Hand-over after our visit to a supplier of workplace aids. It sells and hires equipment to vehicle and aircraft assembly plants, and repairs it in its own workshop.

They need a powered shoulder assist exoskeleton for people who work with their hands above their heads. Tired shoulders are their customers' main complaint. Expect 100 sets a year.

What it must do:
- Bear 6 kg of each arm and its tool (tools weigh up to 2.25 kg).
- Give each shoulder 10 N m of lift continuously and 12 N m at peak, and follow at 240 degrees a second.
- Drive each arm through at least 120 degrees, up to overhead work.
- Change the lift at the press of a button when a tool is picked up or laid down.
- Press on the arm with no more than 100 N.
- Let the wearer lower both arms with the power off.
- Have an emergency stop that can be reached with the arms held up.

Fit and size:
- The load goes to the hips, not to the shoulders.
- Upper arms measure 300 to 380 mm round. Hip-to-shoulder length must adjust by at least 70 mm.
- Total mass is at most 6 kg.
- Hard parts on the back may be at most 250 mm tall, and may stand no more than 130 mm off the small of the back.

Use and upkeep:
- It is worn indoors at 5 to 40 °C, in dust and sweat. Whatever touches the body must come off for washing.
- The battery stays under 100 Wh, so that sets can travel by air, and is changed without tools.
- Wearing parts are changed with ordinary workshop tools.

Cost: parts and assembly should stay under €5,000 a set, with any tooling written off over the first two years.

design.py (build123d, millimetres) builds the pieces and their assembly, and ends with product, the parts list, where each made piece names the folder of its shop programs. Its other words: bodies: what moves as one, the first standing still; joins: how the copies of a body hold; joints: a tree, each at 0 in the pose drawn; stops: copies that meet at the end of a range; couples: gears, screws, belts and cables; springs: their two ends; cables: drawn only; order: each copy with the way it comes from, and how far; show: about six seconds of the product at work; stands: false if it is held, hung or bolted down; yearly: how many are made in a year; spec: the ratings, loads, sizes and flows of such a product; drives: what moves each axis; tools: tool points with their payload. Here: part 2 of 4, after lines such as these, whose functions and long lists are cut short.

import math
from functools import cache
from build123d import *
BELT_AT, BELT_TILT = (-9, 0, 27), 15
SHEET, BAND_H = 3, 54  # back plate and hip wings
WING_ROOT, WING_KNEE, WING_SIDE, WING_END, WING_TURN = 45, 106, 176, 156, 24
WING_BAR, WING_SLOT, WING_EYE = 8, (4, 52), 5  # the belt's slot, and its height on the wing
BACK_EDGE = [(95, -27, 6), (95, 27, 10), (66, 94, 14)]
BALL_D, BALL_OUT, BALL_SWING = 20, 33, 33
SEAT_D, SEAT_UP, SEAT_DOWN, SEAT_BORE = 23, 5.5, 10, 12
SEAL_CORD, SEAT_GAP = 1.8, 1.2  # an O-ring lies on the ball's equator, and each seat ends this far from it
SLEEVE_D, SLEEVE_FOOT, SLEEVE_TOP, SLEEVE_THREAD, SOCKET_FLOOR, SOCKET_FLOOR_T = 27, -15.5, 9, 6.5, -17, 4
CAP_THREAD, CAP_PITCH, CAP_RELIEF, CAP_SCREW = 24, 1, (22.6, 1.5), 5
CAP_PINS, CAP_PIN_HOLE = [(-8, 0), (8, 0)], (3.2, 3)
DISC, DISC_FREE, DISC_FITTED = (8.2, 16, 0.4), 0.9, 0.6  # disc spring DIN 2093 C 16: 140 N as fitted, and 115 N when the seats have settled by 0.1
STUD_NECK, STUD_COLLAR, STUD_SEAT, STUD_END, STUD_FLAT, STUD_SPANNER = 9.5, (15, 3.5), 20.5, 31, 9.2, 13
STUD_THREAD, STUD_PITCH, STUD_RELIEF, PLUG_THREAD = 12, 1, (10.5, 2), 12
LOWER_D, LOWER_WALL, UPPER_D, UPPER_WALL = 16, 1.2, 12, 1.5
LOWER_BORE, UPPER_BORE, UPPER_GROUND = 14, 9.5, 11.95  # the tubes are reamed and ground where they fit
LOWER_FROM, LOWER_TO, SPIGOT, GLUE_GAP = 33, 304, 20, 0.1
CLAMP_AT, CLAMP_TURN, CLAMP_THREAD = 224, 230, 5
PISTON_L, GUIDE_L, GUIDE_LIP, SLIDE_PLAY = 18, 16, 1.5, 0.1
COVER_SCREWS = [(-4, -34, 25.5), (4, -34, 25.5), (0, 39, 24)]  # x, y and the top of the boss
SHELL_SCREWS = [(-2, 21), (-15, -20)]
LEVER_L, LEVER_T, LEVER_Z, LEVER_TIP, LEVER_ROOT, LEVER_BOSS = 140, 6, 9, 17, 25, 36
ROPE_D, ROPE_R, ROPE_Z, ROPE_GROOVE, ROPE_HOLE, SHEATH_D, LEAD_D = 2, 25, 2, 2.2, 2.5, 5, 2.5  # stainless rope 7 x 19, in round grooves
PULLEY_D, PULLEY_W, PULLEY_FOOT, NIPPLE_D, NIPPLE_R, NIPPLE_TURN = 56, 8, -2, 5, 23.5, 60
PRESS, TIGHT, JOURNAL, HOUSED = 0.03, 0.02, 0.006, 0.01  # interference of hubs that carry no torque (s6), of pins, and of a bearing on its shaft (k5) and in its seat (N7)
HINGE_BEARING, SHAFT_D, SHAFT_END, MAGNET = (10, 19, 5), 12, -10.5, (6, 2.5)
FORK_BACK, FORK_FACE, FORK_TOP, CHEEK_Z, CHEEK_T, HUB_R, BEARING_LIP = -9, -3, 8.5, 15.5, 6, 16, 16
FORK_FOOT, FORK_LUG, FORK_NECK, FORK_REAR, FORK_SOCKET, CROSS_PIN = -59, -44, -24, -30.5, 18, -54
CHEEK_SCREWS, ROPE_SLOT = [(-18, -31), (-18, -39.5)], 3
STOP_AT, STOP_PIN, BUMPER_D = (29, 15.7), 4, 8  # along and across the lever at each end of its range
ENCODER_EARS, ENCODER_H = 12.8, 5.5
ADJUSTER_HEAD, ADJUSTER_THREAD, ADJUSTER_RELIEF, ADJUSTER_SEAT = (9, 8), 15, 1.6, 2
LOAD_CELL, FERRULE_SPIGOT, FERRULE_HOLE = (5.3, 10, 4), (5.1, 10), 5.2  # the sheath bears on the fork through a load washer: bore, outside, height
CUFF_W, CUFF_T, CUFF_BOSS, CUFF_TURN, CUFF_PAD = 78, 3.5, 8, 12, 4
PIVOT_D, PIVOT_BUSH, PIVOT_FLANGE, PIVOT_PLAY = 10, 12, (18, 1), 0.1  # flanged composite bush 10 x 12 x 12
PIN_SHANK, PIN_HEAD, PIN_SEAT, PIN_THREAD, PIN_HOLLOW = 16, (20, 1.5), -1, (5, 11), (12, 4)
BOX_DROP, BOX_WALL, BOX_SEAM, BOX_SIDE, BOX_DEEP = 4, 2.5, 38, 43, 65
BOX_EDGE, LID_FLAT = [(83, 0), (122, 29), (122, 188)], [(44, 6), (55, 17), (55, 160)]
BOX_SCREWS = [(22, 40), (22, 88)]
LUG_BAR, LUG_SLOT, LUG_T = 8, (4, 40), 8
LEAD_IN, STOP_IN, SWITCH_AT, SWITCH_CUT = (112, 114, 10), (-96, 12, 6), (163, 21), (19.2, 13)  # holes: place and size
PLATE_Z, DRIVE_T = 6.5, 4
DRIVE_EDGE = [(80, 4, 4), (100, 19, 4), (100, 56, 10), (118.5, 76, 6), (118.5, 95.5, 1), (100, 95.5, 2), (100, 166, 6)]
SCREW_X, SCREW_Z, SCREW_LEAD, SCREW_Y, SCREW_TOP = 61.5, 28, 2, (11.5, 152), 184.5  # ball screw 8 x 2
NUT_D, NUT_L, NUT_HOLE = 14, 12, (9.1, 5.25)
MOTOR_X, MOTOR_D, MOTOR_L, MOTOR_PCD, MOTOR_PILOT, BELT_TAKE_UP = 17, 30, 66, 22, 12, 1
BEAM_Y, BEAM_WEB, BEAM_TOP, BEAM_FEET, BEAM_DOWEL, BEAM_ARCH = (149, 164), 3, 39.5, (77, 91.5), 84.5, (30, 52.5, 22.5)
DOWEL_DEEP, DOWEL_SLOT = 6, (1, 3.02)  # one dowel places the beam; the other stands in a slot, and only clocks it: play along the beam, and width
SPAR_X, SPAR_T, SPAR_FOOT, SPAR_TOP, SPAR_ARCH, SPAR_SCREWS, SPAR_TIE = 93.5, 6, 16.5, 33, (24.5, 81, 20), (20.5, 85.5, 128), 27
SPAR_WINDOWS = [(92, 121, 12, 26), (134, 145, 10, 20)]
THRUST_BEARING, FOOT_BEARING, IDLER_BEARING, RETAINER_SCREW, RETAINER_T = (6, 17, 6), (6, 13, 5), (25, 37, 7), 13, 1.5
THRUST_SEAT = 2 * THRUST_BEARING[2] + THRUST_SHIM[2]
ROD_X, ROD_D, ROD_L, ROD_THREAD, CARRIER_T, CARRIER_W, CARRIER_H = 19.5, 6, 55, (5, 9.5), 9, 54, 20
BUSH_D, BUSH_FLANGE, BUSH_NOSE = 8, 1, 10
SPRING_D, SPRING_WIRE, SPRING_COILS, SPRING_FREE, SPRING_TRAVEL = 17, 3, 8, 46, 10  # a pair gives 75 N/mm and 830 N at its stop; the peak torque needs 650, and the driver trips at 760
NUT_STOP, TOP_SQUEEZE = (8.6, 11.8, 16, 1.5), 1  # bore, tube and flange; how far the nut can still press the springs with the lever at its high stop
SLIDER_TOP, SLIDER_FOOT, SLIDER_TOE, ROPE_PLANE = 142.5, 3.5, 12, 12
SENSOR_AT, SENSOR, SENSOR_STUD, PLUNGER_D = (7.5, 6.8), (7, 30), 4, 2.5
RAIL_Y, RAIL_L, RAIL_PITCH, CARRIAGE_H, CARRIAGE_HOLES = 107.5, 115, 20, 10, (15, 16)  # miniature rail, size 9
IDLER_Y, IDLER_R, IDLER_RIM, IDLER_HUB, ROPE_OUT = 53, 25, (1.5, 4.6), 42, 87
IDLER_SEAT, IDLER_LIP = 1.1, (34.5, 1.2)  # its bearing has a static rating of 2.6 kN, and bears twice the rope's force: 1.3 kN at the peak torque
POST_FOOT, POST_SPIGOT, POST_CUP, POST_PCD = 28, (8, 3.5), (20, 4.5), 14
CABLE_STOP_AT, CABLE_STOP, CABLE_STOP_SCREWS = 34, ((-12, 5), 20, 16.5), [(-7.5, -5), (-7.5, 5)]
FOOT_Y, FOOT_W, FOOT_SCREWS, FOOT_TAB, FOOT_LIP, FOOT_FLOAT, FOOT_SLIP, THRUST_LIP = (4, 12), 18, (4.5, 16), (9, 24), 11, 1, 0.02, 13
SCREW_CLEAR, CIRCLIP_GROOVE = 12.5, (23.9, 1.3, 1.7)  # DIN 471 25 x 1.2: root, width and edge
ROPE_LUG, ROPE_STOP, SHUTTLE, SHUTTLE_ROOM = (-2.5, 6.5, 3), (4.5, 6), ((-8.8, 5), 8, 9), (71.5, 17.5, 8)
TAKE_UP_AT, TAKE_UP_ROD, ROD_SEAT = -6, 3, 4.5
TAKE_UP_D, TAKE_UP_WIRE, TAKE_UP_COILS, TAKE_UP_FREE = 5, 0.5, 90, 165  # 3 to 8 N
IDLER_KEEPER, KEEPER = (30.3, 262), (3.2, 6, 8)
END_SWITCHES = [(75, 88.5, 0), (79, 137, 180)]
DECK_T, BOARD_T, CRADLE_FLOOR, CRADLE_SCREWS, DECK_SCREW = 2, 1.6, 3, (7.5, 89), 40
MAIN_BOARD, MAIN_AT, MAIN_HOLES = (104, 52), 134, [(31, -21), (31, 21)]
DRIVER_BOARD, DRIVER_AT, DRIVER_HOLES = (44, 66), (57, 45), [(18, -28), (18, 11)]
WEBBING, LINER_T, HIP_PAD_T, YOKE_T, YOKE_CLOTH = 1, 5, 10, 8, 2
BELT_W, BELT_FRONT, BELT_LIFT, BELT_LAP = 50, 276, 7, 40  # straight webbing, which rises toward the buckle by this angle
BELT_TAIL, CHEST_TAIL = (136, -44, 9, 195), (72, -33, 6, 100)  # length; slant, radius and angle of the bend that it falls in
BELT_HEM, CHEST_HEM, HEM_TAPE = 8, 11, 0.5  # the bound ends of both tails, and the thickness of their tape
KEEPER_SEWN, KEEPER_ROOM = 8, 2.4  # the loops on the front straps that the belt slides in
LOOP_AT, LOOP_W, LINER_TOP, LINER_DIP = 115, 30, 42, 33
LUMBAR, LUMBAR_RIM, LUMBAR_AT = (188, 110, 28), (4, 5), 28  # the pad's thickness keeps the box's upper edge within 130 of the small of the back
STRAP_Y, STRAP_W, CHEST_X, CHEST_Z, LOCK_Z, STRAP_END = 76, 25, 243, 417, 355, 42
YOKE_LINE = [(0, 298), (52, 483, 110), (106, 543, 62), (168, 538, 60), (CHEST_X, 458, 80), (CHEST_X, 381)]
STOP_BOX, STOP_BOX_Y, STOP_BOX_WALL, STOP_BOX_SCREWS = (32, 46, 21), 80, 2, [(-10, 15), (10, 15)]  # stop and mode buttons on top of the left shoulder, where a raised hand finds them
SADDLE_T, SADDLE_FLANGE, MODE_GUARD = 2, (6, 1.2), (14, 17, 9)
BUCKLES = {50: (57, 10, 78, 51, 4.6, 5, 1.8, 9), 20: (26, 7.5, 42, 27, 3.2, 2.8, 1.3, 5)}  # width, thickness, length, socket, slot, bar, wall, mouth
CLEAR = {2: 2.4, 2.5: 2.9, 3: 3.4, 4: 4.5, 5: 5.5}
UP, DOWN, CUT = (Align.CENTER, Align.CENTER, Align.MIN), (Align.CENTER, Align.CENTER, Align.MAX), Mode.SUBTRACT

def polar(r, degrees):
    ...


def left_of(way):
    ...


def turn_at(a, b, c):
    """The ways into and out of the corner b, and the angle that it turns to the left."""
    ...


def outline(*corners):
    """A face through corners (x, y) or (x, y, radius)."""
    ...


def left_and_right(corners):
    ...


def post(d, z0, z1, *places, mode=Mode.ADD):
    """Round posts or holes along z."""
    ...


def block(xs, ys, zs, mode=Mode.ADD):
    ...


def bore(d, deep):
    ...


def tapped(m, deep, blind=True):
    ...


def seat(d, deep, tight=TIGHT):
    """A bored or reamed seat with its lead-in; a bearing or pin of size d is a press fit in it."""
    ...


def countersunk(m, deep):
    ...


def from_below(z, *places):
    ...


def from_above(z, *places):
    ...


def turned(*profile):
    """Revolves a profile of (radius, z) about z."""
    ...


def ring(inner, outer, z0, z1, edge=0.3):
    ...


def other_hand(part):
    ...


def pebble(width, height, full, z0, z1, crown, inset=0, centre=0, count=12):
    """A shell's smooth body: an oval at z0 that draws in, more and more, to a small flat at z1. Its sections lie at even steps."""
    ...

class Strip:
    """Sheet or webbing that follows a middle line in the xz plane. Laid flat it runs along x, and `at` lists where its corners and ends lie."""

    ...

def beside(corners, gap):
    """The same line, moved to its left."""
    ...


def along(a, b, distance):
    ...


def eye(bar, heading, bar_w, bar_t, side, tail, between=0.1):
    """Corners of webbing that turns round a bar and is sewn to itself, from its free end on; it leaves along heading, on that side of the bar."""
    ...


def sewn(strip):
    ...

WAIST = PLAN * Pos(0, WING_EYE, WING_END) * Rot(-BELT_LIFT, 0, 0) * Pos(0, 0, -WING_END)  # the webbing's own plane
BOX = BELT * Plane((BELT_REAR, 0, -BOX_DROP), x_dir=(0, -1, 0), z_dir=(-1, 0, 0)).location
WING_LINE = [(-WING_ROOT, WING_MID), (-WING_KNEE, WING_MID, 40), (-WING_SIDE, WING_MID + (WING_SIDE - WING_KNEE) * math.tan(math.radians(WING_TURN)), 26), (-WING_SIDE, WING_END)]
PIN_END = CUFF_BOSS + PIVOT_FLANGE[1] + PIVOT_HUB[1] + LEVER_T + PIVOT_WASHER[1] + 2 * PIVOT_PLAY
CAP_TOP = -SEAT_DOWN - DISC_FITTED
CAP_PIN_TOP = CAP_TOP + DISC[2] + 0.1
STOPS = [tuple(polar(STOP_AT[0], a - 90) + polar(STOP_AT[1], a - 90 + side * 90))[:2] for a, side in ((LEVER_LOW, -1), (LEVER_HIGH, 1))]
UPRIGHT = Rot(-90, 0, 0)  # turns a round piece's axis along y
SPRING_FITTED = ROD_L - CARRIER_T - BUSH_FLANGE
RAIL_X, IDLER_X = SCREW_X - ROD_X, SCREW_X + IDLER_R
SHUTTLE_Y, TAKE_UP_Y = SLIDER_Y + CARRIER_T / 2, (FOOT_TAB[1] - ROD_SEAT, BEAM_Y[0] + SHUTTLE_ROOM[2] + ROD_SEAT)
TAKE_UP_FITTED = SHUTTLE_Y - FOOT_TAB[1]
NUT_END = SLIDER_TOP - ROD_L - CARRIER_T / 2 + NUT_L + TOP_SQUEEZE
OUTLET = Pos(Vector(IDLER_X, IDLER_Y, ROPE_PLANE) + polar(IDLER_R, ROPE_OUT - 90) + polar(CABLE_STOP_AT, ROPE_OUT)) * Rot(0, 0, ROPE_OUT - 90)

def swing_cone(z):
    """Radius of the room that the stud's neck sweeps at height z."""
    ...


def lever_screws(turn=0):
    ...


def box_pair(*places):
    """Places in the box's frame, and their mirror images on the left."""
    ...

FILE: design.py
def sheath_head():
    """Profile of a head with a seat for the sheath's end."""
    (head, high), sheath = ADJUSTER_HEAD, (SHEATH_D + 0.2) / 2
    return [(head / 2 - 0.4, 0), (head / 2, 0.4), (head / 2, high - 0.4), (head / 2 - 0.4, high), (sheath, high), (sheath, ADJUSTER_SEAT), (ROPE_HOLE / 2, ADJUSTER_SEAT)]


def rope_slot(z0, z1):
    """Opens a rope's hole toward +x, so that a rope with both its ends on is laid in from the side."""
    block((0, 2 * ADJUSTER_HEAD[0]), (-ROPE_HOLE / 2, ROPE_HOLE / 2), (z0, z1), CUT)


@cache
def adjuster_body():
    end, relief = -ADJUSTER_THREAD, -ADJUSTER_RELIEF
    with BuildPart() as adjuster:  # M6, knurled
        turned((ROPE_HOLE / 2, end), (2.3, end), (3, end + 0.7), (3, relief), (2.3, relief), (2.3, 0), *sheath_head())
    return adjuster.part


def make_adjuster():
    with BuildPart() as adjuster:
        add(adjuster_body())
        rope_slot(-ADJUSTER_THREAD, ADJUSTER_HEAD[1])
    return adjuster.part


@cache
def ferrule_body():
    spigot, length = FERRULE_SPIGOT
    with BuildPart() as ferrule:  # its spigot centres the load washer and slides in the fork; the pod's shell keeps it in
        turned((ROPE_HOLE / 2, -length), (spigot / 2 - 0.4, -length), (spigot / 2, 0.4 - length), (spigot / 2, 0), *sheath_head())
    return ferrule.part


def make_sheath_ferrule():
    with BuildPart() as ferrule:
        add(ferrule_body())
        rope_slot(-FERRULE_SPIGOT[1], ADJUSTER_HEAD[1])
    return ferrule.part


# ---------------------------------------------------------------- belt and pads
LINER_LINE = beside(WING_LINE, -(SHEET + LINER_T) / 2)


def liner_strip():
    strip = Strip(LINER_T, [(-BACK_EDGE[0][0] - 1, LINER_LINE[0][1]), (*LINER_LINE[1][:2], 13), LINER_LINE[2], (LINER_LINE[3][0], WING_END - 18)])
    foot, end = -BAND_H / 2, strip.length
    return strip.cut(outline((0, foot, 2), (end, foot, 6), (end, LINER_TOP, 6), (strip.at[2] + 34, LINER_TOP, 30), (strip.at[2], LINER_DIP, 60), (strip.at[1] + 14, LINER_DIP, 20), (0, LINER_TOP + 4, 2)))


def make_right_liner():  # spacer mesh
    return sewn(liner_strip())


def make_left_liner():
    return other_hand(make_right_liner())


def hip_pad_strip():
    y = LINER_LINE[3][0] + (LINER_T + HIP_PAD_T) / 2
    strip = Strip(HIP_PAD_T, [(y, LINER_LINE[2][1] + 16), (y, WING_END + 12, 70), (y + 18, WING_END + 42)])
    foot, end = 4 - BAND_H / 2, strip.length
    return strip.cut(outline((0, foot, 10), (end, foot + 14, 10), (end, LINER_TOP + 4, 10), (strip.at[1] - 36, LINER_TOP + 11, 120), (0, LINER_TOP - 3, 10)))


def make_right_hip_pad():  # foam with a mesh skin, laminated on the liner
    return sewn(hip_pad_strip())


def make_left_hip_pad():
    return other_hand(make_right_hip_pad())


def make_lumbar_pad():  # foam with a mesh skin, and a bound rim
    (width, height, thick), (rim, rim_t) = LUMBAR, LUMBAR_RIM
    with BuildPart() as pad:
        add(pebble(height - 2 * rim, width - 2 * rim, 4, 0, thick, 3))
        add(pebble(height, width, 4, 0, rim_t, 8))
    return pad.part


def loop_strip(flap):
    """Hook-and-loop tape that holds the liner on the wing: a tongue from below, and a flap over it from above."""
    inside, outside = LINER_LINE[3][0] + LINER_T / 2 - 1, -WING_SIDE - SHEET / 2 - WEBBING / 2 - flap * WEBBING
    edge = LINER_TOP + WEBBING / 2 if flap else -(BAND_H + WEBBING) / 2
    return Strip(WEBBING, [(inside, edge), (outside, edge, 2), (outside, -9 if flap else 14)]).plain(LOOP_W)


def make_loop_flap():
    return sewn(loop_strip(True))


def make_loop_tongue():
    return sewn(loop_strip(False))


def buckle_bars(width):
    """Where the webbing turns round a buckle's bars: the socket's inner face, the plug's middle bar, and their thickness."""
    _, thick, length, socket, slot, bar, *_ = BUCKLES[width]
    return bar - socket, length - socket - 2 * bar - slot, bar, 0.62 * thick, 0.78 * thick


def buckle_turn(width, back, reach):
    """Corners of the adjustable end, on the left: in behind the plug, round its middle bar, and out again over itself."""
    _, face, bar, _, thick = buckle_bars(width)
    middle, r = back + BUCKLES[width][1] / 2, 1.5 * WEBBING
    low, high, out = middle - thick / 2 - 1.7 * WEBBING, middle + thick / 2 + WEBBING / 2, face + bar + WEBBING
    return [(face - WEBBING, low, r), (face - WEBBING, high, r), (out, high, r), (out, low + 1.1 * WEBBING, r), (out + reach, low + 1.1 * WEBBING, 14)]


BELT_BACK = buckle_turn(BELT_W, BELT_FRONT, 0)[0][1]


def belt_strip(left):
    side = 1 if left else -1
    at_wing = eye((side * WING_SIDE, WING_END - WING_BAR), 90, WING_BAR, SHEET, -side, BELT_LAP)
    round_the_hip = [*at_wing, (at_wing[-1][0], 222, 50), (side * 122, BELT_BACK, 60)]
    if left:  # it is drawn through the plug, and lets out or takes in 80 mm
        turn = buckle_turn(BELT_W, BELT_FRONT, 12)
        strip = Strip(WEBBING, [*round_the_hip, *turn, tuple(Vector(*turn[-1][:2]) + polar(BELT_TAIL[0], 8))[:2]]).plain(BELT_W)
        return strip.droop(strip.bends[-1][1] + BELT_W / 2 + 2, *BELT_TAIL[1:])
    face, _, bar, thick, _ = buckle_bars(BELT_W)
    loop = eye((face, BELT_FRONT + BUCKLES[BELT_W][1] / 2), 180, bar, thick, 1, BELT_LAP)[::-1]
    return Strip(WEBBING, [*round_the_hip[:-1], (side * 122, loop[0][1], 60), *loop]).plain(BELT_W)


def make_right_belt():
    return sewn(belt_strip(False))


def make_left_belt():
    return sewn(belt_strip(True))


def hem_strip(width, length):
    """Tape that is folded over a tail's end, and keeps it from fraying and from slipping out of its buckle."""
    r, leg = (WEBBING + HEM_TAPE) / 2, length - WEBBING
    return Strip(HEM_TAPE, [(-leg, -r), (leg + math.pi * r, -r)]).plain(width + 2 * WEBBING, 0.5).droop(leg, 0, r, 180)


def make_belt_hem():
    return sewn(hem_strip(BELT_W, BELT_HEM))


# ---------------------------------------------------------------- harness
def yoke_strip(pad):
    t = YOKE_T - YOKE_CLOTH if pad else YOKE_CLOTH
    strip = Strip(t, beside(YOKE_LINE, (t - YOKE_T) / 2 if pad else (YOKE_T - t) / 2))
    neck, chest, end = strip.at[2], strip.at[4], strip.length
    half = [(0, 30, 10), (80, 62, 200), (neck, 112, 200), (chest, STRAP_Y + 28, 200), (end, STRAP_Y + 20, 12), (end, STRAP_Y - 20, 12), (chest, STRAP_Y - 28, 200), (neck, 54, 200), (110, 14, 14)]
    return strip.cut(outline(*half, *[(x, -y, r) for x, y, r in half[::-1]]))


def make_yoke():
    return sewn(yoke_strip(False))


def make_yoke_pad():
    return sewn(yoke_strip(True))


def side_view(place):
    return place.position.X, place.position.Z


def back_strap_strip():
    bar = side_view(BOX * Pos(0, BOX_EDGE[2][1] + 1 + LUG_SLOT[0], LUG_T / 2))
    loop, yoke = eye(bar, 90 + BELT_TILT, LUG_BAR, LUG_T, -1, 8), beside(YOKE_LINE, (YOKE_T + WEBBING) / 2)
    knee = Vector(*loop[-1][:2]) + polar(31, 90 + BELT_TILT)
    return Strip(WEBBING, [*loop, (knee.X, knee.Y, 10), (*along(yoke[0], yoke[1], -4), 20), along(yoke[0], yoke[1], 45)]).plain(LUG_SLOT[1] - 2)


def make_back_strap():
    return sewn(back_strap_strip())


CHEST_FACE = CHEST_X + YOKE_T / 2
LOCK_BAR, LOCK_T, LOCK_SLOT = 4, 4, 4
LOCK_X = CHEST_FACE + WEBBING + LOCK_T / 2 + 0.02


def lock_tab_strip():
    loop = eye((LOCK_X, LOCK_Z + LOCK_BAR / 2 + LOCK_SLOT), 90, LOCK_BAR, LOCK_T, 1, 22)
    return Strip(WEBBING, [*loop, (loop[-1][0], CHEST_Z - 14)]).plain(STRAP_W)


def make_lock_tab():
    return sewn(lock_tab_strip())


def behind_belt(left, high, gap=0):
    """A point of a front strap's middle line, where it passes behind the belt."""
    return side_view(WAIST * Pos(0, high, belt_strip(left).corners[6][1] - WEBBING - 0.1 + gap))


def front_strap_strip(left):
    half, r, knee = (LOCK_T + WEBBING) / 2 + 0.02, 1.5 * WEBBING, BELT_W / 2 + KEEPER_SEWN + 10
    top, low, back = LOCK_Z + LOCK_BAR / 2 + WEBBING, LOCK_Z - LOCK_BAR / 2 - WEBBING, LOCK_X - half - 1.1 * WEBBING
    upper, lower = behind_belt(left, knee), behind_belt(left, -knee)
    lock = [(LOCK_X - half, LOCK_Z - 34), (LOCK_X - half, low, r), (LOCK_X + half, low, r), (LOCK_X + half, top, r), (back, top, r)]
    return Strip(WEBBING, [*lock, (back, LOCK_Z - 116, 40), (*upper, 12), (*lower, 12), (lower[0] - 16, STRAP_END)]).plain(STRAP_W)


def belt_keeper_strip():
    half, low, high = BELT_W / 2 + 1.5, WEBBING / 2, KEEPER_ROOM + WEBBING / 2
    side = [(half, high, 1.5), (half + 4, low, 1.5), (half + 4 + KEEPER_SEWN, low)]
    return Strip(WEBBING, [*[(-a, *rest) for a, *rest in side[::-1]], *side]).plain(STRAP_W)


def make_belt_keeper():
    return sewn(belt_keeper_strip())


def belt_keeper_place(left):
    return WAIST * Pos(STRAP_Y if left else -STRAP_Y, 0, belt_strip(left).corners[6][1] - WEBBING / 2 - 0.1) * Rot(0, 0, 90)


def make_right_front_strap():
    return sewn(front_strap_strip(False))


def make_left_front_strap():
    return sewn(front_strap_strip(True))


CHEST_W = 20
CHEST = Plane((CHEST_FACE, 0, CHEST_Z), x_dir=(0, 1, 0), z_dir=(1, 0, 0)).location
CHEST_BACK = WEBBING / 2 - buckle_turn(CHEST_W, 0, 0)[0][1]


def chest_strap_strip(left):
    reach = STRAP_Y + 16
    if left:
        turn = buckle_turn(CHEST_W, CHEST_BACK, CHEST_TAIL[0])
        strip = Strip(WEBBING, [(reach, WEBBING / 2), *turn[:-1], turn[-1][:2]]).plain(CHEST_W)
        return strip.droop(strip.bends[-1][1] + CHEST_W / 2 + 2, *CHEST_TAIL[1:])
    face, _, bar, thick, _ = buckle_bars(CHEST_W)
    loop = eye((face, CHEST_BACK + BUCKLES[CHEST_W][1] / 2), 180, bar, thick, 1, 10)
    return Strip(WEBBING, [*loop, (face - 22, loop[-1][1], 10), (face - 30, WEBBING / 2, 10), (-reach, WEBBING / 2)]).plain(CHEST_W)


def make_right_chest_strap():
    return sewn(chest_strap_strip(False))


def make_left_chest_strap():
    return sewn(chest_strap_strip(True))


def make_chest_strap_hem():
    return sewn(hem_strip(CHEST_W, CHEST_HEM))


def make_buckle_socket(strap):
    width, thick, _, length, slot, bar, wall, mouth = BUCKLES[strap]
    deep = length - 1.6 * bar - slot
    with BuildPart() as socket:
        with BuildSketch():
            with Locations((-length / 2, 0)):
                RectangleRounded(length, width, 0.1 * width)
            with Locations(*[(-mouth - 0.45 * (deep - mouth), side * width * 0.62) for side in (-1, 1)]):
                Ellipse(0.42 * (deep - mouth), 0.27 * width, mode=CUT)
        extrude(amount=thick)
        with BuildSketch(Plane.XZ):
            Polygon((0, 0), (0, thick), (-deep * 0.7, thick), (bar - length, 0.81 * thick), (-length, 0.81 * thick), (-length, 0.19 * thick), (bar - length, 0.19 * thick), (-deep * 0.7, 0), align=None)
        extrude(amount=width, both=True, mode=Mode.INTERSECT)
        block((-deep, 0), (-0.42 * width, 0.42 * width), (wall, thick - wall), CUT)
        block((-mouth - 0.86 * (deep - mouth), -mouth), (-width, width), (wall, thick - wall), CUT)
        block((bar - length, bar + slot - length), (-strap / 2 - 0.5, strap / 2 + 0.5), (0, thick), CUT)
    return socket.part


def make_buckle_plug(strap):
    width, thick, overall, length, slot, bar, wall, mouth = BUCKLES[strap]
    tip, base, arm, prong = length - 1.6 * bar - slot - 1, overall - length, 0.42 * width - 0.2, 0.09 * width
    with BuildPart() as plug:
        with BuildSketch(Plane.XY.offset(wall + 0.2)):
            add(outline((1, arm - prong), (1, arm), (-mouth - 0.1, arm), (-mouth - 0.1, width / 2), (-(mouth + tip) / 2, 0.47 * width, 8), (-tip, 0.24 * width), (-tip, 0.17 * width), (-(mouth + tip) / 2, arm - prong)))
            mirror(about=Plane.XZ)
            with Locations((1 - tip * 0.42, 0)):
                Rectangle(tip * 0.84, 0.12 * width)
        extrude(amount=thick - 2 * wall - 0.4)
        with BuildSketch(Plane.XZ):
            Polygon((0.1, 0), (0.1, thick), (0.2 * base, 0.89 * thick), (base, 0.89 * thick), (base, 0.11 * thick), (0.2 * base, 0.11 * thick), align=None)
        extrude(amount=width / 2, both=True)
        fillet(plug.edges().group_by(Axis.X)[-1].filter_by(Axis.Z), 0.1 * width)
        for k in (1, 2):
            block((base - k * (bar + slot), base - k * (bar + slot) + slot), (-strap / 2 - 0.5, strap / 2 + 0.5), (0, thick), CUT)
    return plug.part


def make_ladder_lock():
    with BuildPart() as lock:
        with BuildSketch(Plane.XY.offset(-LOCK_T / 2)):
            RectangleRounded(STRAP_W + 8, 3 * LOCK_BAR + 2 * LOCK_SLOT, 3)
            with GridLocations(1, LOCK_BAR + LOCK_SLOT, 1, 2):
                Rectangle(STRAP_W + 1, LOCK_SLOT, mode=CUT)
        extrude(amount=LOCK_T)
    return lock.part


def stop_box_room(play=0):
    """The inside of the stop box; its rear wall is as thick as the grommet needs."""
    width, length, _ = STOP_BOX
    x, rear, front = width / 2 - STOP_BOX_WALL - play, BOX_WALL + play - length / 2, length / 2 - STOP_BOX_WALL - play
    return outline((x, rear, 2), (x, front, 2), (-x, front, 2), (-x, rear, 2))


def make_stop_box():
    width, length, high = STOP_BOX
    with BuildPart() as box:
        with BuildSketch():
            RectangleRounded(width, length, 4)
        extrude(amount=high)
        fillet(box.faces().sort_by(Axis.Z)[-1].edges(), 2)
        extrude(stop_box_room(), amount=high - STOP_BOX_WALL, mode=CUT)
        post(3.2, 0, high, *STOP_BOX_SCREWS, mode=CUT)
        with Locations(MODE_BUTTON):  # a collar guards the mode button against the wearer's chin
            Cylinder(MODE_GUARD[1] / 2, MODE_GUARD[2], align=UP)
            Cylinder(MODE_GUARD[0] / 2, MODE_GUARD[2], align=UP, mode=CUT)
            bore(7.2, STOP_BOX_WALL)
        with Locations(STOP_BUTTON):
            bore(16.2, STOP_BOX_WALL)
        with Locations(STOP_LEAD):
            bore(STOP_IN[2], BOX_WALL)
    return box.part


STOP_BUTTON, MODE_BUTTON, STOP_LEAD = Pos(0, -8.5, STOP_BOX[2]), Pos(0, STOP_BOX[1] / 2, 10) * UPRIGHT, Pos(0, -STOP_BOX[1] / 2, 6.5) * Rot(90, 0, 0)
SADDLE_R = YOKE_LINE[3][2] + YOKE_T / 2


def on_the_shoulder():
    """The stop box's frame, on the middle of the yoke's front bend: y down the strap, z out of it."""
    way_in, way_out, angle = turn_at(*YOKE_LINE[2:5])
    out, r = left_of((way_in + way_out).normalized()), YOKE_LINE[3][2]
    x, z, _ = Vector(*YOKE_LINE[3][:2]) + out * (SADDLE_R + SADDLE_T - r / math.cos(angle / 2))
    return Plane((x, STOP_BOX_Y, z), x_dir=(0, -1, 0), z_dir=(out.X, 0, out.Y)).location


def make_stop_box_back():
    """A saddle that is sewn to the yoke through its thin flanges; the box is screwed to its posts from above."""
    (width, length, high), (flange, flange_t), axis = STOP_BOX, SADDLE_FLANGE, (0, -SADDLE_T - SADDLE_R)
    with BuildPart() as back:
        with BuildSketch():
            RectangleRounded(width + 2 * flange, length, 4)
        extrude(amount=-10)
        with BuildSketch(Plane.YZ), Locations(axis):
            Circle(SADDLE_R + flange_t)
        extrude(amount=width, both=True, mode=Mode.INTERSECT)
        with BuildSketch():
            RectangleRounded(width, length, 4)
        extrude(amount=-10)
        with BuildSketch(Plane.YZ), Locations(axis):
            Circle(SADDLE_R)
        extrude(amount=width, both=True, mode=CUT)
        extrude(stop_box_room(0.25) - stop_box_room(1.5), amount=2)  # rim that lines the box up
        post(6.5, 0, high - STOP_BOX_WALL, *STOP_BOX_SCREWS)
        with from_above(high - STOP_BOX_WALL, *STOP_BOX_SCREWS):
            bore(2.3, 9)
    return back.part


# ---------------------------------------------------------------- inside the hip joint and the strut
def make_ball_stud():
    neck, m, (collar, high), (root, relief) = STUD_NECK / 2, STUD_THREAD / 2, STUD_COLLAR, STUD_RELIEF
    waist = math.sqrt(BALL_D ** 2 - STUD_NECK ** 2) / 2
    with BuildPart() as stud:
        Sphere(BALL_D / 2)
        turned((0, 0), (neck, 0), (neck, STUD_SEAT - high - 1.5, 1), (collar / 2, STUD_SEAT - high), (collar / 2, STUD_SEAT),
               (root / 2, STUD_SEAT), (root / 2, STUD_SEAT + relief), (m, STUD_SEAT + relief), (m, STUD_END - 0.7), (m - 0.7, STUD_END), (0, STUD_END))
        fillet(stud.edges().filter_by_position(Axis.Z, waist - 0.1, waist + 0.1).filter_by(lambda e: e.is_closed), 1)
        split(bisect_by=Plane.XY.offset(-STUD_FLAT))
        for side in (-1, 1):  # flats for the spanner that holds it while the strut is screwed on
            block((side * STUD_SPANNER / 2, side * collar), (-collar, collar), (STUD_SEAT - high - 1.5, STUD_SEAT), CUT)
    return stud.part


def make_upper_seat():
    with BuildPart() as cup:  # pressed into the sleeve, which backs it; its lip wipes the ball
        ring(0, SEAT_D + PRESS, SEAT_GAP, SEAT_UP)
        Sphere(BALL_D / 2, mode=CUT)
        Cone(swing_cone(0) + 0.3, swing_cone(SEAT_UP) + 0.3, SEAT_UP, align=UP, mode=CUT)
    return cup.part


def make_lower_seat():
    with BuildPart() as cup:  # the disc spring takes up play and wear; packed with silicone grease, the ball turns under 0.6 N m, and the unworn strut stands within 15 degrees of plumb
        ring(SEAT_BORE, SEAT_D - SLIDE_PLAY, -SEAT_DOWN, -SEAT_GAP)
        Sphere(BALL_D / 2, mode=CUT)
    return cup.part


def make_socket_sleeve():
    r, m, seats, land, thread_end = SLEEVE_D / 2 - SLIDE_PLAY, CAP_THREAD / 2, SEAT_D / 2, swing_cone(SEAT_UP + 0.5), SLEEVE_FOOT + SLEEVE_THREAD
    with BuildPart() as sleeve:  # holds both seats and the cap, M24 x 1; its cone stops the stud
        turned((m, SLEEVE_FOOT), (r - 0.4, SLEEVE_FOOT), (r, SLEEVE_FOOT + 0.4), (r, SLEEVE_TOP - 0.4), (r - 0.4, SLEEVE_TOP), (swing_cone(SLEEVE_TOP), SLEEVE_TOP),
               (land, SEAT_UP + 0.5), (land, SEAT_UP), (seats, SEAT_UP), (seats, thread_end), (m, thread_end))
    return sleeve.part


def make_socket_cap():
    r, m, (root, relief), pin = SLEEVE_D / 2 - SLIDE_PLAY, CAP_THREAD / 2, CAP_RELIEF, DISC[0] / 2 - 0.1
    with BuildPart() as cap:  # M24 x 1; a pin spanner seats its flange on the sleeve, which sets the disc spring; its pin centres that spring
        turned((0, SOCKET_FLOOR), (r - 0.4, SOCKET_FLOOR), (r, SOCKET_FLOOR + 0.4), (r, SLEEVE_FOOT), (root / 2, SLEEVE_FOOT), (root / 2, SLEEVE_FOOT + relief), (m, SLEEVE_FOOT + relief),
               (m, CAP_TOP - 0.6), (m - 0.6, CAP_TOP), (pin, CAP_TOP), (pin, CAP_PIN_TOP), (0, CAP_PIN_TOP))
        with from_below(SOCKET_FLOOR, *CAP_PINS):
            bore(*CAP_PIN_HOLE)
        with from_below(SOCKET_FLOOR, (0, 0)):
            tapped(CAP_SCREW, CAP_PIN_TOP - SOCKET_FLOOR, blind=False)  # with the screw out, fresh grease goes in here
    return cap.part

def make_piston():
    r, s, h = (LOWER_BORE - SLIDE_PLAY) / 2, (UPPER_BORE - GLUE_GAP) / 2, PISTON_L / 2
    with BuildPart() as piston:
        turned((0, -h), (r - 0.6, -h), (r, 0.6 - h), (r, h - 0.3), (r - 0.3, h), (s, h), (s, h + SPIGOT - 0.6), (s - 0.6, h + SPIGOT), (0, h + SPIGOT))
        with Locations(Location((r, 0, 0), (0, 90, 0))):
            tapped(CLAMP_THREAD, 2 * r, blind=False)
    return piston.part


def make_guide_bush():
    a, b, c = UPPER_D / 2, (LOWER_BORE + HOUSED) / 2, LOWER_D / 2  # a light press fit, so that the piston can knock it out
    with BuildPart() as bush:
        turned((a, -GUIDE_L), (b - 0.3, -GUIDE_L), (b, 0.3 - GUIDE_L), (b, 0), (c, 0), (c, GUIDE_LIP - 0.6), (c - 0.6, GUIDE_LIP), (a + 0.3, GUIDE_LIP), (a, GUIDE_LIP - 0.3))
    return bush.part


# ---------------------------------------------------------------- inside the pod
@cache
def fork_body():
    rear, side = FORK_REAR, UPPER_D / 2 + 3
    foot = [(rear, FORK_LUG, 0.5), (-side, FORK_LUG, 4.5), (-side, FORK_FOOT, 1), (side, FORK_FOOT, 1)]
    with BuildPart() as fork:
        with BuildSketch(Plane.XY.offset(FORK_BACK)):
            add(outline(*foot, (side, -21, 6), (HUB_R + 1, -9, 12), (HUB_R + 1, 10, 14), (0.5, 38.5, 5), (-10.5, 38.5, 5), (-HUB_R - 1, 10, 14), (-HUB_R - 1, -8, 8), (rear, -20, 6)))
        extrude(amount=FORK_FACE - FORK_BACK)
        with BuildSketch(Plane.XY.offset(FORK_FACE)):
            add(outline(*foot, (side, FORK_NECK), (rear, FORK_NECK)))
            Circle(PULLEY_D / 2 + 1, mode=CUT)
            with Locations(STOPS[1]):
                Circle(BUMPER_D / 2)
        extrude(amount=FORK_TOP - FORK_FACE)
        with BuildSketch(Plane.XY.offset(FORK_TOP)):  # bridge that carries the cheek
            with Locations((CHEEK_SCREWS[0][0], sum(y for _, y in CHEEK_SCREWS) / 2)):
                RectangleRounded(9, 16, 3)
        extrude(amount=CHEEK_Z - FORK_TOP)
        with from_above(FORK_FACE, (0, 0)):
            seat(*HINGE_BEARING[1:], HOUSED)
            bore(BEARING_LIP, FORK_FACE - FORK_BACK)
        with from_above(FORK_TOP, *STOPS):
            seat(STOP_PIN, FORK_TOP - FORK_BACK)
        with from_above(FORK_TOP, (0, CROSS_PIN)):
            seat(3, FORK_TOP - FORK_BACK)
        with from_above(CHEEK_Z, *CHEEK_SCREWS):
            tapped(3, 7)
        with from_above(FORK_FACE, *SHELL_SCREWS):
            tapped(3, FORK_FACE - FORK_BACK, blind=False)
        with from_above(FORK_FACE, (-ENCODER_EARS, 0), (ENCODER_EARS, 0)):
            tapped(2, FORK_FACE - FORK_BACK, blind=False)
        with Locations(Location((0, FORK_FOOT, 0), (90, 0, 0))):
            seat(UPPER_D, FORK_SOCKET, 0)
        with Locations(Location((-ROPE_R, FORK_LUG, ROPE_Z), (90, 0, 0))):
            bore(FERRULE_HOLE, FORK_NECK - FORK_LUG)
    return fork.part


def make_right_fork():
    with BuildPart() as fork:
        add(fork_body())
        block((-ROPE_R - ROPE_SLOT / 2, ROPE_SLOT / 2 - ROPE_R), (FORK_LUG, FORK_NECK), (ROPE_Z + 2, FORK_TOP), CUT)  # lets the rope in
    return fork.part


def make_left_fork():
    return other_hand(make_right_fork())


@cache
def make_right_cheek():
    with BuildPart() as cheek:
        with BuildSketch(Plane.XY.offset(CHEEK_Z)):
            add(outline((-23, -44.5, 4), (-12, -44.5, 4), (10, -37, 4), (7, -18, 10), (14, -6, 12), (14, 7, 12), (3, 22, 10), (4, 44, 4), (-10.5, 39, 5), (-10.5, 18, 10), (-14, 5, 12), (-14, -16, 10), (-23, -27, 5)))
        extrude(amount=CHEEK_T)
        with from_below(CHEEK_Z, (0, 0)):
            seat(*HINGE_BEARING[1:], HOUSED)
            bore(BEARING_LIP, CHEEK_T)
        with from_below(CHEEK_Z, STOPS[1]):
            seat(STOP_PIN, CHEEK_T, 0)
        with from_below(CHEEK_Z, *COVER_SCREWS):
            tapped(2.5, CHEEK_T, blind=False)
        with from_above(CHEEK_Z + CHEEK_T, *CHEEK_SCREWS):
            countersunk(3, CHEEK_T)
    return cheek.part


def make_left_cheek():
    return other_hand(make_right_cheek())


def grooved_rim(r, pitch, middle, z0, z1):
    """Rim of a rope pulley, from below upward; the groove's floor is a half round."""
    half, root = ROPE_GROOVE / 2, pitch - ROPE_D / 2
    return [(r - 0.3, z0), (r, z0 + 0.3), (r, middle - half), (root, middle - half, half), (root, middle + half, half), (r, middle + half), (r, z1 - 0.3), (r - 0.3, z1)]


def make_pulley():
    top, a, hub = PULLEY_FOOT + PULLEY_W, SHAFT_D / 2, LEVER_BOSS / 2 - 1
    with BuildPart() as pulley:
        turned((a, PULLEY_FOOT), *grooved_rim(PULLEY_D / 2, ROPE_R, ROPE_Z, PULLEY_FOOT, top), (hub, top), (hub, LEVER_Z), (a + 0.4, LEVER_Z), (a, LEVER_Z - 0.4))
        with from_above(LEVER_Z, *lever_screws(-NIPPLE_TURN)):
            tapped(4, LEVER_Z - PULLEY_FOOT, blind=False)
        with from_above(top, (NIPPLE_R, 0)):
            bore(NIPPLE_D + 0.1, PULLEY_W)
        block((NIPPLE_R, PULLEY_D), (-ROPE_HOLE / 2, ROPE_HOLE / 2), (ROPE_Z, top), CUT)  # lets the rope in
    return pulley.part


def make_hinge_shaft():
    j, hub, pilot, end = (HINGE_BEARING[0] + JOURNAL) / 2, (SHAFT_D + PRESS) / 2, (SHAFT_D - PRESS) / 2, CHEEK_Z + HINGE_BEARING[2]
    with BuildPart() as shaft:
        turned((0, SHAFT_END), (j - 0.4, SHAFT_END), (j, SHAFT_END + 0.4), (j, FORK_FACE), (6.4, FORK_FACE), (6.4, PULLEY_FOOT), (hub, PULLEY_FOOT), (hub, LEVER_Z - 0.5), (pilot, LEVER_Z),
               (pilot, CHEEK_Z - 0.3), (pilot - 0.3, CHEEK_Z), (j, CHEEK_Z), (j, end - 0.4), (j - 0.4, end), (0, end))
        with from_below(SHAFT_END, (0, 0)):
            bore(MAGNET[0] + GLUE_GAP, MAGNET[1])
    return shaft.part


def make_pivot_pin():
    (head, high), (m, deep), shank, j = PIN_HEAD, PIN_THREAD, PIN_SHANK / 2, (PIVOT_D - 0.03) / 2
    with BuildPart() as pin:
        turned((0, PIN_SEAT - high), (head / 2 - 0.4, PIN_SEAT - high), (head / 2, PIN_SEAT - high + 0.4), (head / 2, PIN_SEAT), (shank, PIN_SEAT), (shank, CUFF_BOSS),
               (j, CUFF_BOSS), (j, PIN_END - 0.4), (j - 0.4, PIN_END), (0, PIN_END))
        with from_above(PIN_END, (0, 0)):
            tapped(m, deep)
        with from_below(PIN_SEAT - high, (0, 0)):
            bore(*PIN_HOLLOW)
    return pin.part


def make_bumper():
    with BuildPart() as bumper:
        with BuildSketch():
            Circle(BUMPER_D / 2)
            Circle(STOP_PIN / 2, mode=CUT)
        extrude(amount=CHEEK_Z - FORK_TOP - 0.4)
    return bumper.part


# ---------------------------------------------------------------- inside the box
def spots(*places):
    return [(p.position.X, p.position.Y) for p in box_pair(*places)]


RAIL_SCREWS = [Pos(RAIL_X, RAIL_Y + (k - 2.5) * RAIL_PITCH) for k in range(6)]
FOOT_HOLES = [Pos(SCREW_X + side * FOOT_SCREWS[0], FOOT_SCREWS[1]) for side in (-1, 1)]
END_PLACES = [Pos(x, y, PLATE_Z) * Rot(0, 0, turn) for x, y, turn in END_SWITCHES]
END_HOLES = [at * Pos(0, 4) for at in END_PLACES]
STOP_HOLES = [OUTLET * Pos(*place) for place in CABLE_STOP_SCREWS]
SPAR_HOLES = [Pos(SPAR_X, y) for y in SPAR_SCREWS]
BEAM_HOLES = [Pos(x, sum(BEAM_Y) / 2) for x in BEAM_FEET]
KEEPER_HOLE = Pos(Vector(IDLER_X, IDLER_Y) + polar(*IDLER_KEEPER))
POST_SCREWS = [tuple(polar(POST_PCD / 2, 120 * k))[:2] for k in range(3)]
POST_HOLES, POST_SEATS = [Pos(IDLER_X + x, IDLER_Y + y) for x, y in POST_SCREWS], left_and_right([(IDLER_X, IDLER_Y)])
PLATE_TAPS = spots(*RAIL_SCREWS, *END_HOLES, *SPAR_HOLES, *POST_HOLES, KEEPER_HOLE) + [(0, y) for y in CRADLE_SCREWS] + left_and_right(BOX_SCREWS)
PLATE_SINKS = {3: spots(*FOOT_HOLES), 4: spots(*STOP_HOLES, *BEAM_HOLES)}
PLATE_DOWELS = left_and_right([(BEAM_DOWEL, sum(BEAM_Y) / 2)])


def drive_plate_outline():
    with BuildSketch() as sketch:
        add(outline(*left_and_right(DRIVE_EDGE)))
        for window in ([(-30, 98, 5), (30, 98, 5), (30, 152, 5), (-30, 152, 5)], [(-14, 32, 4), (14, 32, 4), (14, 80, 4), (-14, 80, 4)]):
            add(outline(*window), mode=CUT)
        for side in (-1, 1):
            for window in ([(10, 11), (46, 11), (46, 26), (10, 26)], [(20, 48), (32, 48), (32, 80), (20, 80)], [(31, 32), (58, 32), (58, 44), (31, 44)], [(55, 52), (67, 52), (67, 80), (55, 80)],
                           [(62, 102), (84, 102), (84, 124), (62, 124)]):
                add(outline(*[(side * x, y, 4) for x, y in window]), mode=CUT)
    return sketch.sketch


def make_drive_plate():
    with BuildPart() as plate:
        extrude(Pos(0, 0, BOX_WALL) * drive_plate_outline(), amount=DRIVE_T)
        with from_above(PLATE_Z, *PLATE_TAPS):
            tapped(3, DRIVE_T, blind=False)
        for m, places in PLATE_SINKS.items():
            with from_below(BOX_WALL, *places):
                countersunk(m, DRIVE_T)
        post(3 - TIGHT, BOX_WALL, PLATE_Z, *PLATE_DOWELS, mode=CUT)
        post(POST_SPIGOT[0], BOX_WALL, PLATE_Z, *POST_SEATS, mode=CUT)
    return plate.part


MOTOR_SCREWS = [polar(MOTOR_PCD / 2, a) for a in (0, 135, 225)]
MOTOR_PLACES, MOTOR_SLOT = [(side * (MOTOR_X + BELT_TAKE_UP / 4), 0) for side in (-1, 1)], 1.5 * BELT_TAKE_UP
MOTOR_SLOTS = [(x + math.copysign(1, x) * p.X, p.Y) for x, _ in MOTOR_PLACES for p in MOTOR_SCREWS]


def shuttle_room(side):
    (outer, top, _), inner, front = SHUTTLE_ROOM, RAIL_X + 3, SCREW_Z - PLATE_Z + 4
    return outline(*[(side * x, y, 3.5) for x, y in ((inner, front), (inner, SCREW_Z - top), (outer, SCREW_Z - top), (outer, front))])


def dowel_slot(wider=0):
    return Plane((-BEAM_DOWEL, SCREW_Z - PLATE_Z, sum(BEAM_Y) / 2), x_dir=(1, 0, 0), z_dir=(0, 1, 0)) * SlotCenterToCenter(DOWEL_SLOT[0], DOWEL_SLOT[1] + wider, mode=Mode.PRIVATE)


def make_head_beam():
    """Lies with z up the ball screws; y points to the box's front."""
    foot, low, high, arch, end = SCREW_Z - PLATE_Z, *BEAM_Y, SCREW_Z - BEAM_ARCH[2], SPAR_X + SPAR_T / 2
    edge = [(BEAM_ARCH[0], foot), (BEAM_ARCH[0], arch, 3.5), (BEAM_ARCH[1] + 1.5, arch, 3.5), (BEAM_ARCH[1] + 1.5, arch + 5.5, 4), (BEAM_ARCH[1], arch + 8.5), (BEAM_ARCH[1], foot),
            (end, foot), (end, SCREW_Z - SPAR_TOP, 2), (74, SCREW_Z - BEAM_TOP, 20)]
    slot, mouth = dowel_slot(), dowel_slot(0.6)
    with BuildPart() as beam:
        with BuildSketch(Plane.XY.offset(low)):
            add(outline(*left_and_right(edge)))
        extrude(amount=high - low)
        with BuildSketch(Plane.XY.offset(low)):
            with Locations(*MOTOR_PLACES):
                SlotCenterToCenter(MOTOR_SLOT, MOTOR_D + 0.6)
        extrude(amount=high - low - BEAM_WEB, mode=CUT)
        with BuildSketch(Plane.XY.offset(high)):
            with Locations(*MOTOR_PLACES):
                SlotCenterToCenter(MOTOR_SLOT, MOTOR_PILOT + 0.2)
            with Locations(*MOTOR_SLOTS):
                SlotCenterToCenter(MOTOR_SLOT, CLEAR[3])
        extrude(amount=-BEAM_WEB, mode=CUT)
        with from_above(high, (-SCREW_X, 0), (SCREW_X, 0)):
            seat(THRUST_BEARING[1], THRUST_SEAT, 0)
            bore(THRUST_LIP, high - low)
            with GridLocations(2 * RETAINER_SCREW, 1, 2, 1):
                tapped(3, 6)
        for side in (-1, 1):
            extrude(Pos(0, 0, low) * shuttle_room(side), amount=SHUTTLE_ROOM[2], mode=CUT)
        with from_below(low + SHUTTLE_ROOM[2], *left_and_right([(SCREW_X + TAKE_UP_AT, SCREW_Z - ROPE_PLANE)])):
            bore(TAKE_UP_ROD + SLIDE_PLAY, ROD_SEAT + 0.3)
        post(CLEAR[3], low, high, *left_and_right([(SPAR_X, SCREW_Z - SPAR_TIE)]), mode=CUT)
        under = lambda *xs: Locations(*[Location((x, foot, (low + high) / 2), (-90, 0, 0)) for x in xs])
        with under(*[side * x for x in BEAM_FEET for side in (-1, 1)]):
            tapped(4, 8)
        with under(BEAM_DOWEL):
            seat(3, DOWEL_DEEP, 0)
        extrude(slot, amount=-DOWEL_DEEP, mode=CUT)
        extrude(mouth, amount=-0.4, taper=45, mode=CUT)
        with Locations(*[Location((side * DECK_SCREW, SCREW_Z - BEAM_TOP, (low + high) / 2), (90, 0, 0)) for side in (-1, 1)]):
            tapped(3, 6)
    return beam.part


def spar_outline():
    (low, high, arch), end = SPAR_ARCH, BEAM_Y[0]
    with BuildSketch() as sketch:
        add(outline((SPAR_FOOT, PLATE_Z), (low, PLATE_Z), (low, arch, 3.5), (high, arch, 3.5), (high, PLATE_Z), (end, PLATE_Z), (end, SPAR_TOP), (SPAR_FOOT, SPAR_TOP, 1)))
        for y0, y1, z0, z1 in SPAR_WINDOWS:
            add(outline((y0, z0, 4), (y1, z0, 4), (y1, z1, 4), (y0, z1, 4)), mode=CUT)
    return sketch.sketch


def make_spar():
    """Props the head beam at the ball screw's height, and bridges the idler with room to pass the rope's end. Lies with x up the box; y points rearward."""
    with BuildPart() as spar:
        extrude(spar_outline(), amount=SPAR_T / 2, both=True)
        with Locations(*[Pos(y, SPAR_TOP) * UPRIGHT for y in SPAR_SCREWS]):
            bore(CLEAR[3], SPAR_TOP - PLATE_Z)
        with Locations(Location((BEAM_Y[0], SPAR_TIE, 0), (0, 90, 0))):
            tapped(3, 7)
    return spar.part


def make_nut_stop():
    (inside, tube, flange, t), low, j = NUT_STOP, BEAM_Y[0], (THRUST_LIP + 2 * PRESS) / 2
    with BuildPart() as stop:  # ends the nut's stroke, so that the springs unload as lever and strut come into line
        turned((inside / 2, NUT_END), (tube / 2 - 0.3, NUT_END), (tube / 2, NUT_END + 0.3), (tube / 2, low - t), (flange / 2, low - t), (flange / 2, low),
               (j, low), (j, low + 2.1), (j - 0.4, low + 2.5), (inside / 2, low + 2.5))
    return stop.part


def make_retainer():
    with BuildPart() as retainer:
        with BuildSketch():
            RectangleRounded(2 * RETAINER_SCREW + 9, 20, 6)
            Circle(THRUST_LIP / 2, mode=CUT)
            with GridLocations(2 * RETAINER_SCREW, 1, 2, 1):
                Circle(CLEAR[3] / 2, mode=CUT)
        extrude(amount=RETAINER_T)
    return retainer.part


FOOT_SEAT = FOOT_Y[1] - SCREW_Y[0] + FOOT_BEARING[2] + FOOT_FLOAT


def make_foot_block():
    """Lies with z up the ball screw; y points to the box's front."""
    foot, half, (tab, top) = SCREW_Z - PLATE_Z, FOOT_W / 2, FOOT_TAB
    with BuildPart() as foot_block:
        with BuildSketch(Plane.XY.offset(FOOT_Y[0])):
            add(outline((-half, foot), (-half, -half, 7), (half, -half, 7), (half, foot)))
        extrude(amount=FOOT_Y[1] - FOOT_Y[0])
        block((-half, half), (foot - tab, foot), (FOOT_Y[1], top))
        with from_above(FOOT_Y[1], (0, 0)):
            seat(FOOT_BEARING[1], FOOT_SEAT, -FOOT_SLIP)  # the bearing floats: it slides in its seat, and stands clear of the floor
            bore(FOOT_LIP, FOOT_Y[1] - FOOT_Y[0])
        with from_above(top, *left_and_right([(TAKE_UP_AT, SCREW_Z - ROPE_PLANE)])):  # a seat for the take-up rod of either side
            bore(TAKE_UP_ROD + SLIDE_PLAY, ROD_SEAT)
        with Locations(*[Location((side * FOOT_SCREWS[0], foot, FOOT_SCREWS[1]), (-90, 0, 0)) for side in (-1, 1)]):
            tapped(3, tab, blind=False)
    return foot_block.part


NUT_SCREWS = [(NUT_HOLE[0], -NUT_HOLE[1]), (-NUT_HOLE[0], NUT_HOLE[1])]


def up_the_screw(*places):
    """Places (x, z) on the upper face of the carrier or slider."""
    return Locations(*[Pos(x, CARRIER_T / 2, z) * UPRIGHT for x, z in places])


def make_nut_carrier():
    with BuildPart() as carrier:
        with BuildSketch(Plane.XZ):
            RectangleRounded(CARRIER_W, CARRIER_H, 7)
        extrude(amount=CARRIER_T / 2, both=True)
        with up_the_screw((0, 0)):
            bore(NUT_D, CARRIER_T)
        with up_the_screw((-ROD_X, 0), (ROD_X, 0)):
            bore(BUSH_D, CARRIER_T)
        chamfer(carrier.edges().filter_by(GeomType.CIRCLE).filter_by(lambda e: e.is_closed), 0.3)
        with up_the_screw(*NUT_SCREWS):
            tapped(3, CARRIER_T, blind=False)
        with up_the_screw(SENSOR_AT):
            tapped(PLUNGER_D, CARRIER_T, blind=False)
    return carrier.part


SLIDER_SEAT = PLATE_Z + CARRIAGE_H - SCREW_Z
SLIDER_HOLES = [(a * CARRIAGE_HOLES[0] / 2 - ROD_X, b * CARRIAGE_HOLES[1] / 2) for a in (-1, 1) for b in (-1, 1)]


def make_slider():
    half, t, rope = CARRIER_W / 2, CARRIER_T / 2, ROPE_PLANE - SCREW_Z
    foot = [(half, t), (10.5 - ROD_X, t, 4.5), (10.5 - ROD_X, SLIDER_TOE, 2), (-10.5 - ROD_X, SLIDER_TOE, 2)]
    with BuildPart() as slider:
        with BuildSketch(Plane.XY.offset(SLIDER_SEAT)):
            add(outline(*foot, *[(x, -y, *r) for x, y, *r in foot[::-1]]))
        extrude(amount=SLIDER_FOOT)
        block((-half, half), (-t, t), (SLIDER_SEAT, CARRIER_H / 2))
        block(ROPE_LUG[:2], (-t, t), (rope - ROPE_LUG[2], SLIDER_SEAT))  # the rope runs through this lug, which pushes the shuttle
        block((-ROPE_HOLE / 2, ROPE_HOLE / 2), (-t, t), (rope - ROPE_LUG[2], rope + ROPE_HOLE / 2), CUT)  # lets the rope in from below
        with Locations(*[Location((-ROD_X, side * SLIDER_TOE, 0), (-90 * side, 0, 0)) for side in (-1, 1)]):
            bore(SPRING_D + 1, SLIDER_TOE - t)  # room for the spring over the foot
        with from_above(SLIDER_SEAT + SLIDER_FOOT, *SLIDER_HOLES):
            bore(CLEAR[3], SLIDER_FOOT)
        with up_the_screw((0, 0)):
            bore(SCREW_CLEAR, CARRIER_T)
        with up_the_screw((-ROD_X, 0), (ROD_X, 0)):
            tapped(ROD_THREAD[0], CARRIER_T, blind=False)
        with up_the_screw(SENSOR_AT):
            tapped(SENSOR_STUD, CARRIER_T, blind=False)
    return slider.part


STOP_FLOOR = SHUTTLE[2] - ROPE_STOP[1]


def shuttle_body():
    xs, width, high = SHUTTLE
    with BuildPart() as shuttle:
        with BuildSketch(), Locations((sum(xs) / 2, 0)):
            RectangleRounded(xs[1] - xs[0], width, 2)
        extrude(amount=high)
        post(TAKE_UP_ROD + SLIDE_PLAY, 0, high, (TAKE_UP_AT, 0), mode=CUT)
        post(ROPE_HOLE, 0, high, mode=CUT)
        post(ROPE_STOP[0] + 0.1, STOP_FLOOR, high, mode=CUT)
    return shuttle.part


def make_rope_shuttle():
    """Its spring keeps the rope's stop in its seat and the rope taut, and draws it off the slider when the wearer lifts the arm ahead of the drive. Lies with z up the rope."""
    with BuildPart() as shuttle:
        add(shuttle_body())
        rope_slot(0, SHUTTLE[2])
    return shuttle.part


def make_take_up_rod():
    with BuildPart() as rod:
        post(TAKE_UP_ROD, *TAKE_UP_Y)
    return rod.part


def make_rod_bush():
    a, b, nose, flange = (ROD_D + SLIDE_PLAY) / 2, (BUSH_D + PRESS) / 2, BUSH_NOSE / 2, SPRING_D / 2
    seat_z, end = CARRIER_T + BUSH_FLANGE, ROD_L - SPRING_TRAVEL
    with BuildPart() as bush:  # the spring stands on its flange; its nose guides the spring, and stops the slider before the coils close
        turned((a, 0.3), (b - 0.3, 0.3), (b, 0.6), (b, CARRIER_T), (flange, CARRIER_T), (flange, seat_z), (nose, seat_z), (nose, end - 0.5), (nose - 0.5, end), (a, end))
    return bush.part


def coil_spring(d, wire, length):
    with BuildPart() as spring:
        with BuildSketch():
            Circle(d / 2)
            Circle(d / 2 - wire, mode=CUT)
        extrude(amount=length)
    return spring.part


def make_series_spring():
    return coil_spring(SPRING_D, SPRING_WIRE, SPRING_FITTED)


def make_take_up_spring():
    return coil_spring(TAKE_UP_D, TAKE_UP_WIRE, TAKE_UP_FITTED)


def make_idler():
    a, hub, (rim, width), (lip, lip_t) = (IDLER_BEARING[1] - TIGHT) / 2, IDLER_HUB / 2, IDLER_RIM, IDLER_LIP
    low, shoulder = IDLER_SEAT + PLATE_Z - ROPE_PLANE, IDLER_SEAT + PLATE_Z - ROPE_PLANE + IDLER_BEARING[2]
    with BuildPart() as idler:  # 25 rope diameters across, as is the hinge's pulley; its bearing is pressed in against the lip
        turned((a, low + 0.3), (a + 0.3, low), (hub, low), (hub, -width / 2), *grooved_rim(IDLER_R + rim, IDLER_R, 0, -width / 2, width / 2), (hub, width / 2),
               (hub, shoulder + lip_t), (lip / 2, shoulder + lip_t), (lip / 2, shoulder), (a, shoulder))
    return idler.part


def make_idler_post():
    j, foot, s, (root, width, edge), (cup, floor) = (IDLER_BEARING[0] + JOURNAL) / 2, POST_FOOT / 2, POST_SPIGOT[0] / 2 - TIGHT / 2, CIRCLIP_GROOVE, POST_CUP
    low, clip = -POST_SPIGOT[1], IDLER_SEAT + IDLER_BEARING[2]
    top = clip + width + edge
    with BuildPart() as idler_post:  # its spigot takes the rope's pull into the plate, and three screws hold it down
        turned((0, low), (s - 0.4, low), (s, low + 0.4), (s, 0), (foot, 0), (foot, IDLER_SEAT), (j, IDLER_SEAT), (j, clip), (root / 2, clip), (root / 2, clip + width),
               (j, clip + width), (j, top - 0.4), (j - 0.4, top), (cup / 2, top), (cup / 2, floor), (0, floor))
        post(CLEAR[3], 0, floor, *POST_SCREWS, mode=CUT)
    return idler_post.part


def make_cable_stop():
    xs, length, height = CABLE_STOP
    foot = PLATE_Z - ROPE_PLANE
    with BuildPart() as stop:
        with BuildSketch(Plane.XY.offset(foot)), Locations((sum(xs) / 2, 0)):
            RectangleRounded(xs[1] - xs[0], length, 1.5)
        extrude(amount=height)
        with Locations(Pos(0, length / 2) * UPRIGHT):
            tapped(6, length, blind=False)
        with from_below(foot, *CABLE_STOP_SCREWS):
            tapped(4, height, blind=False)
    return stop.part


MAIN_SCREWS = [(x, MAIN_AT + y) for x, y in left_and_right(MAIN_HOLES)]
DRIVER_SCREWS = left_and_right([(DRIVER_AT[0] + x, DRIVER_AT[1] + y) for x, y in left_and_right(DRIVER_HOLES)])
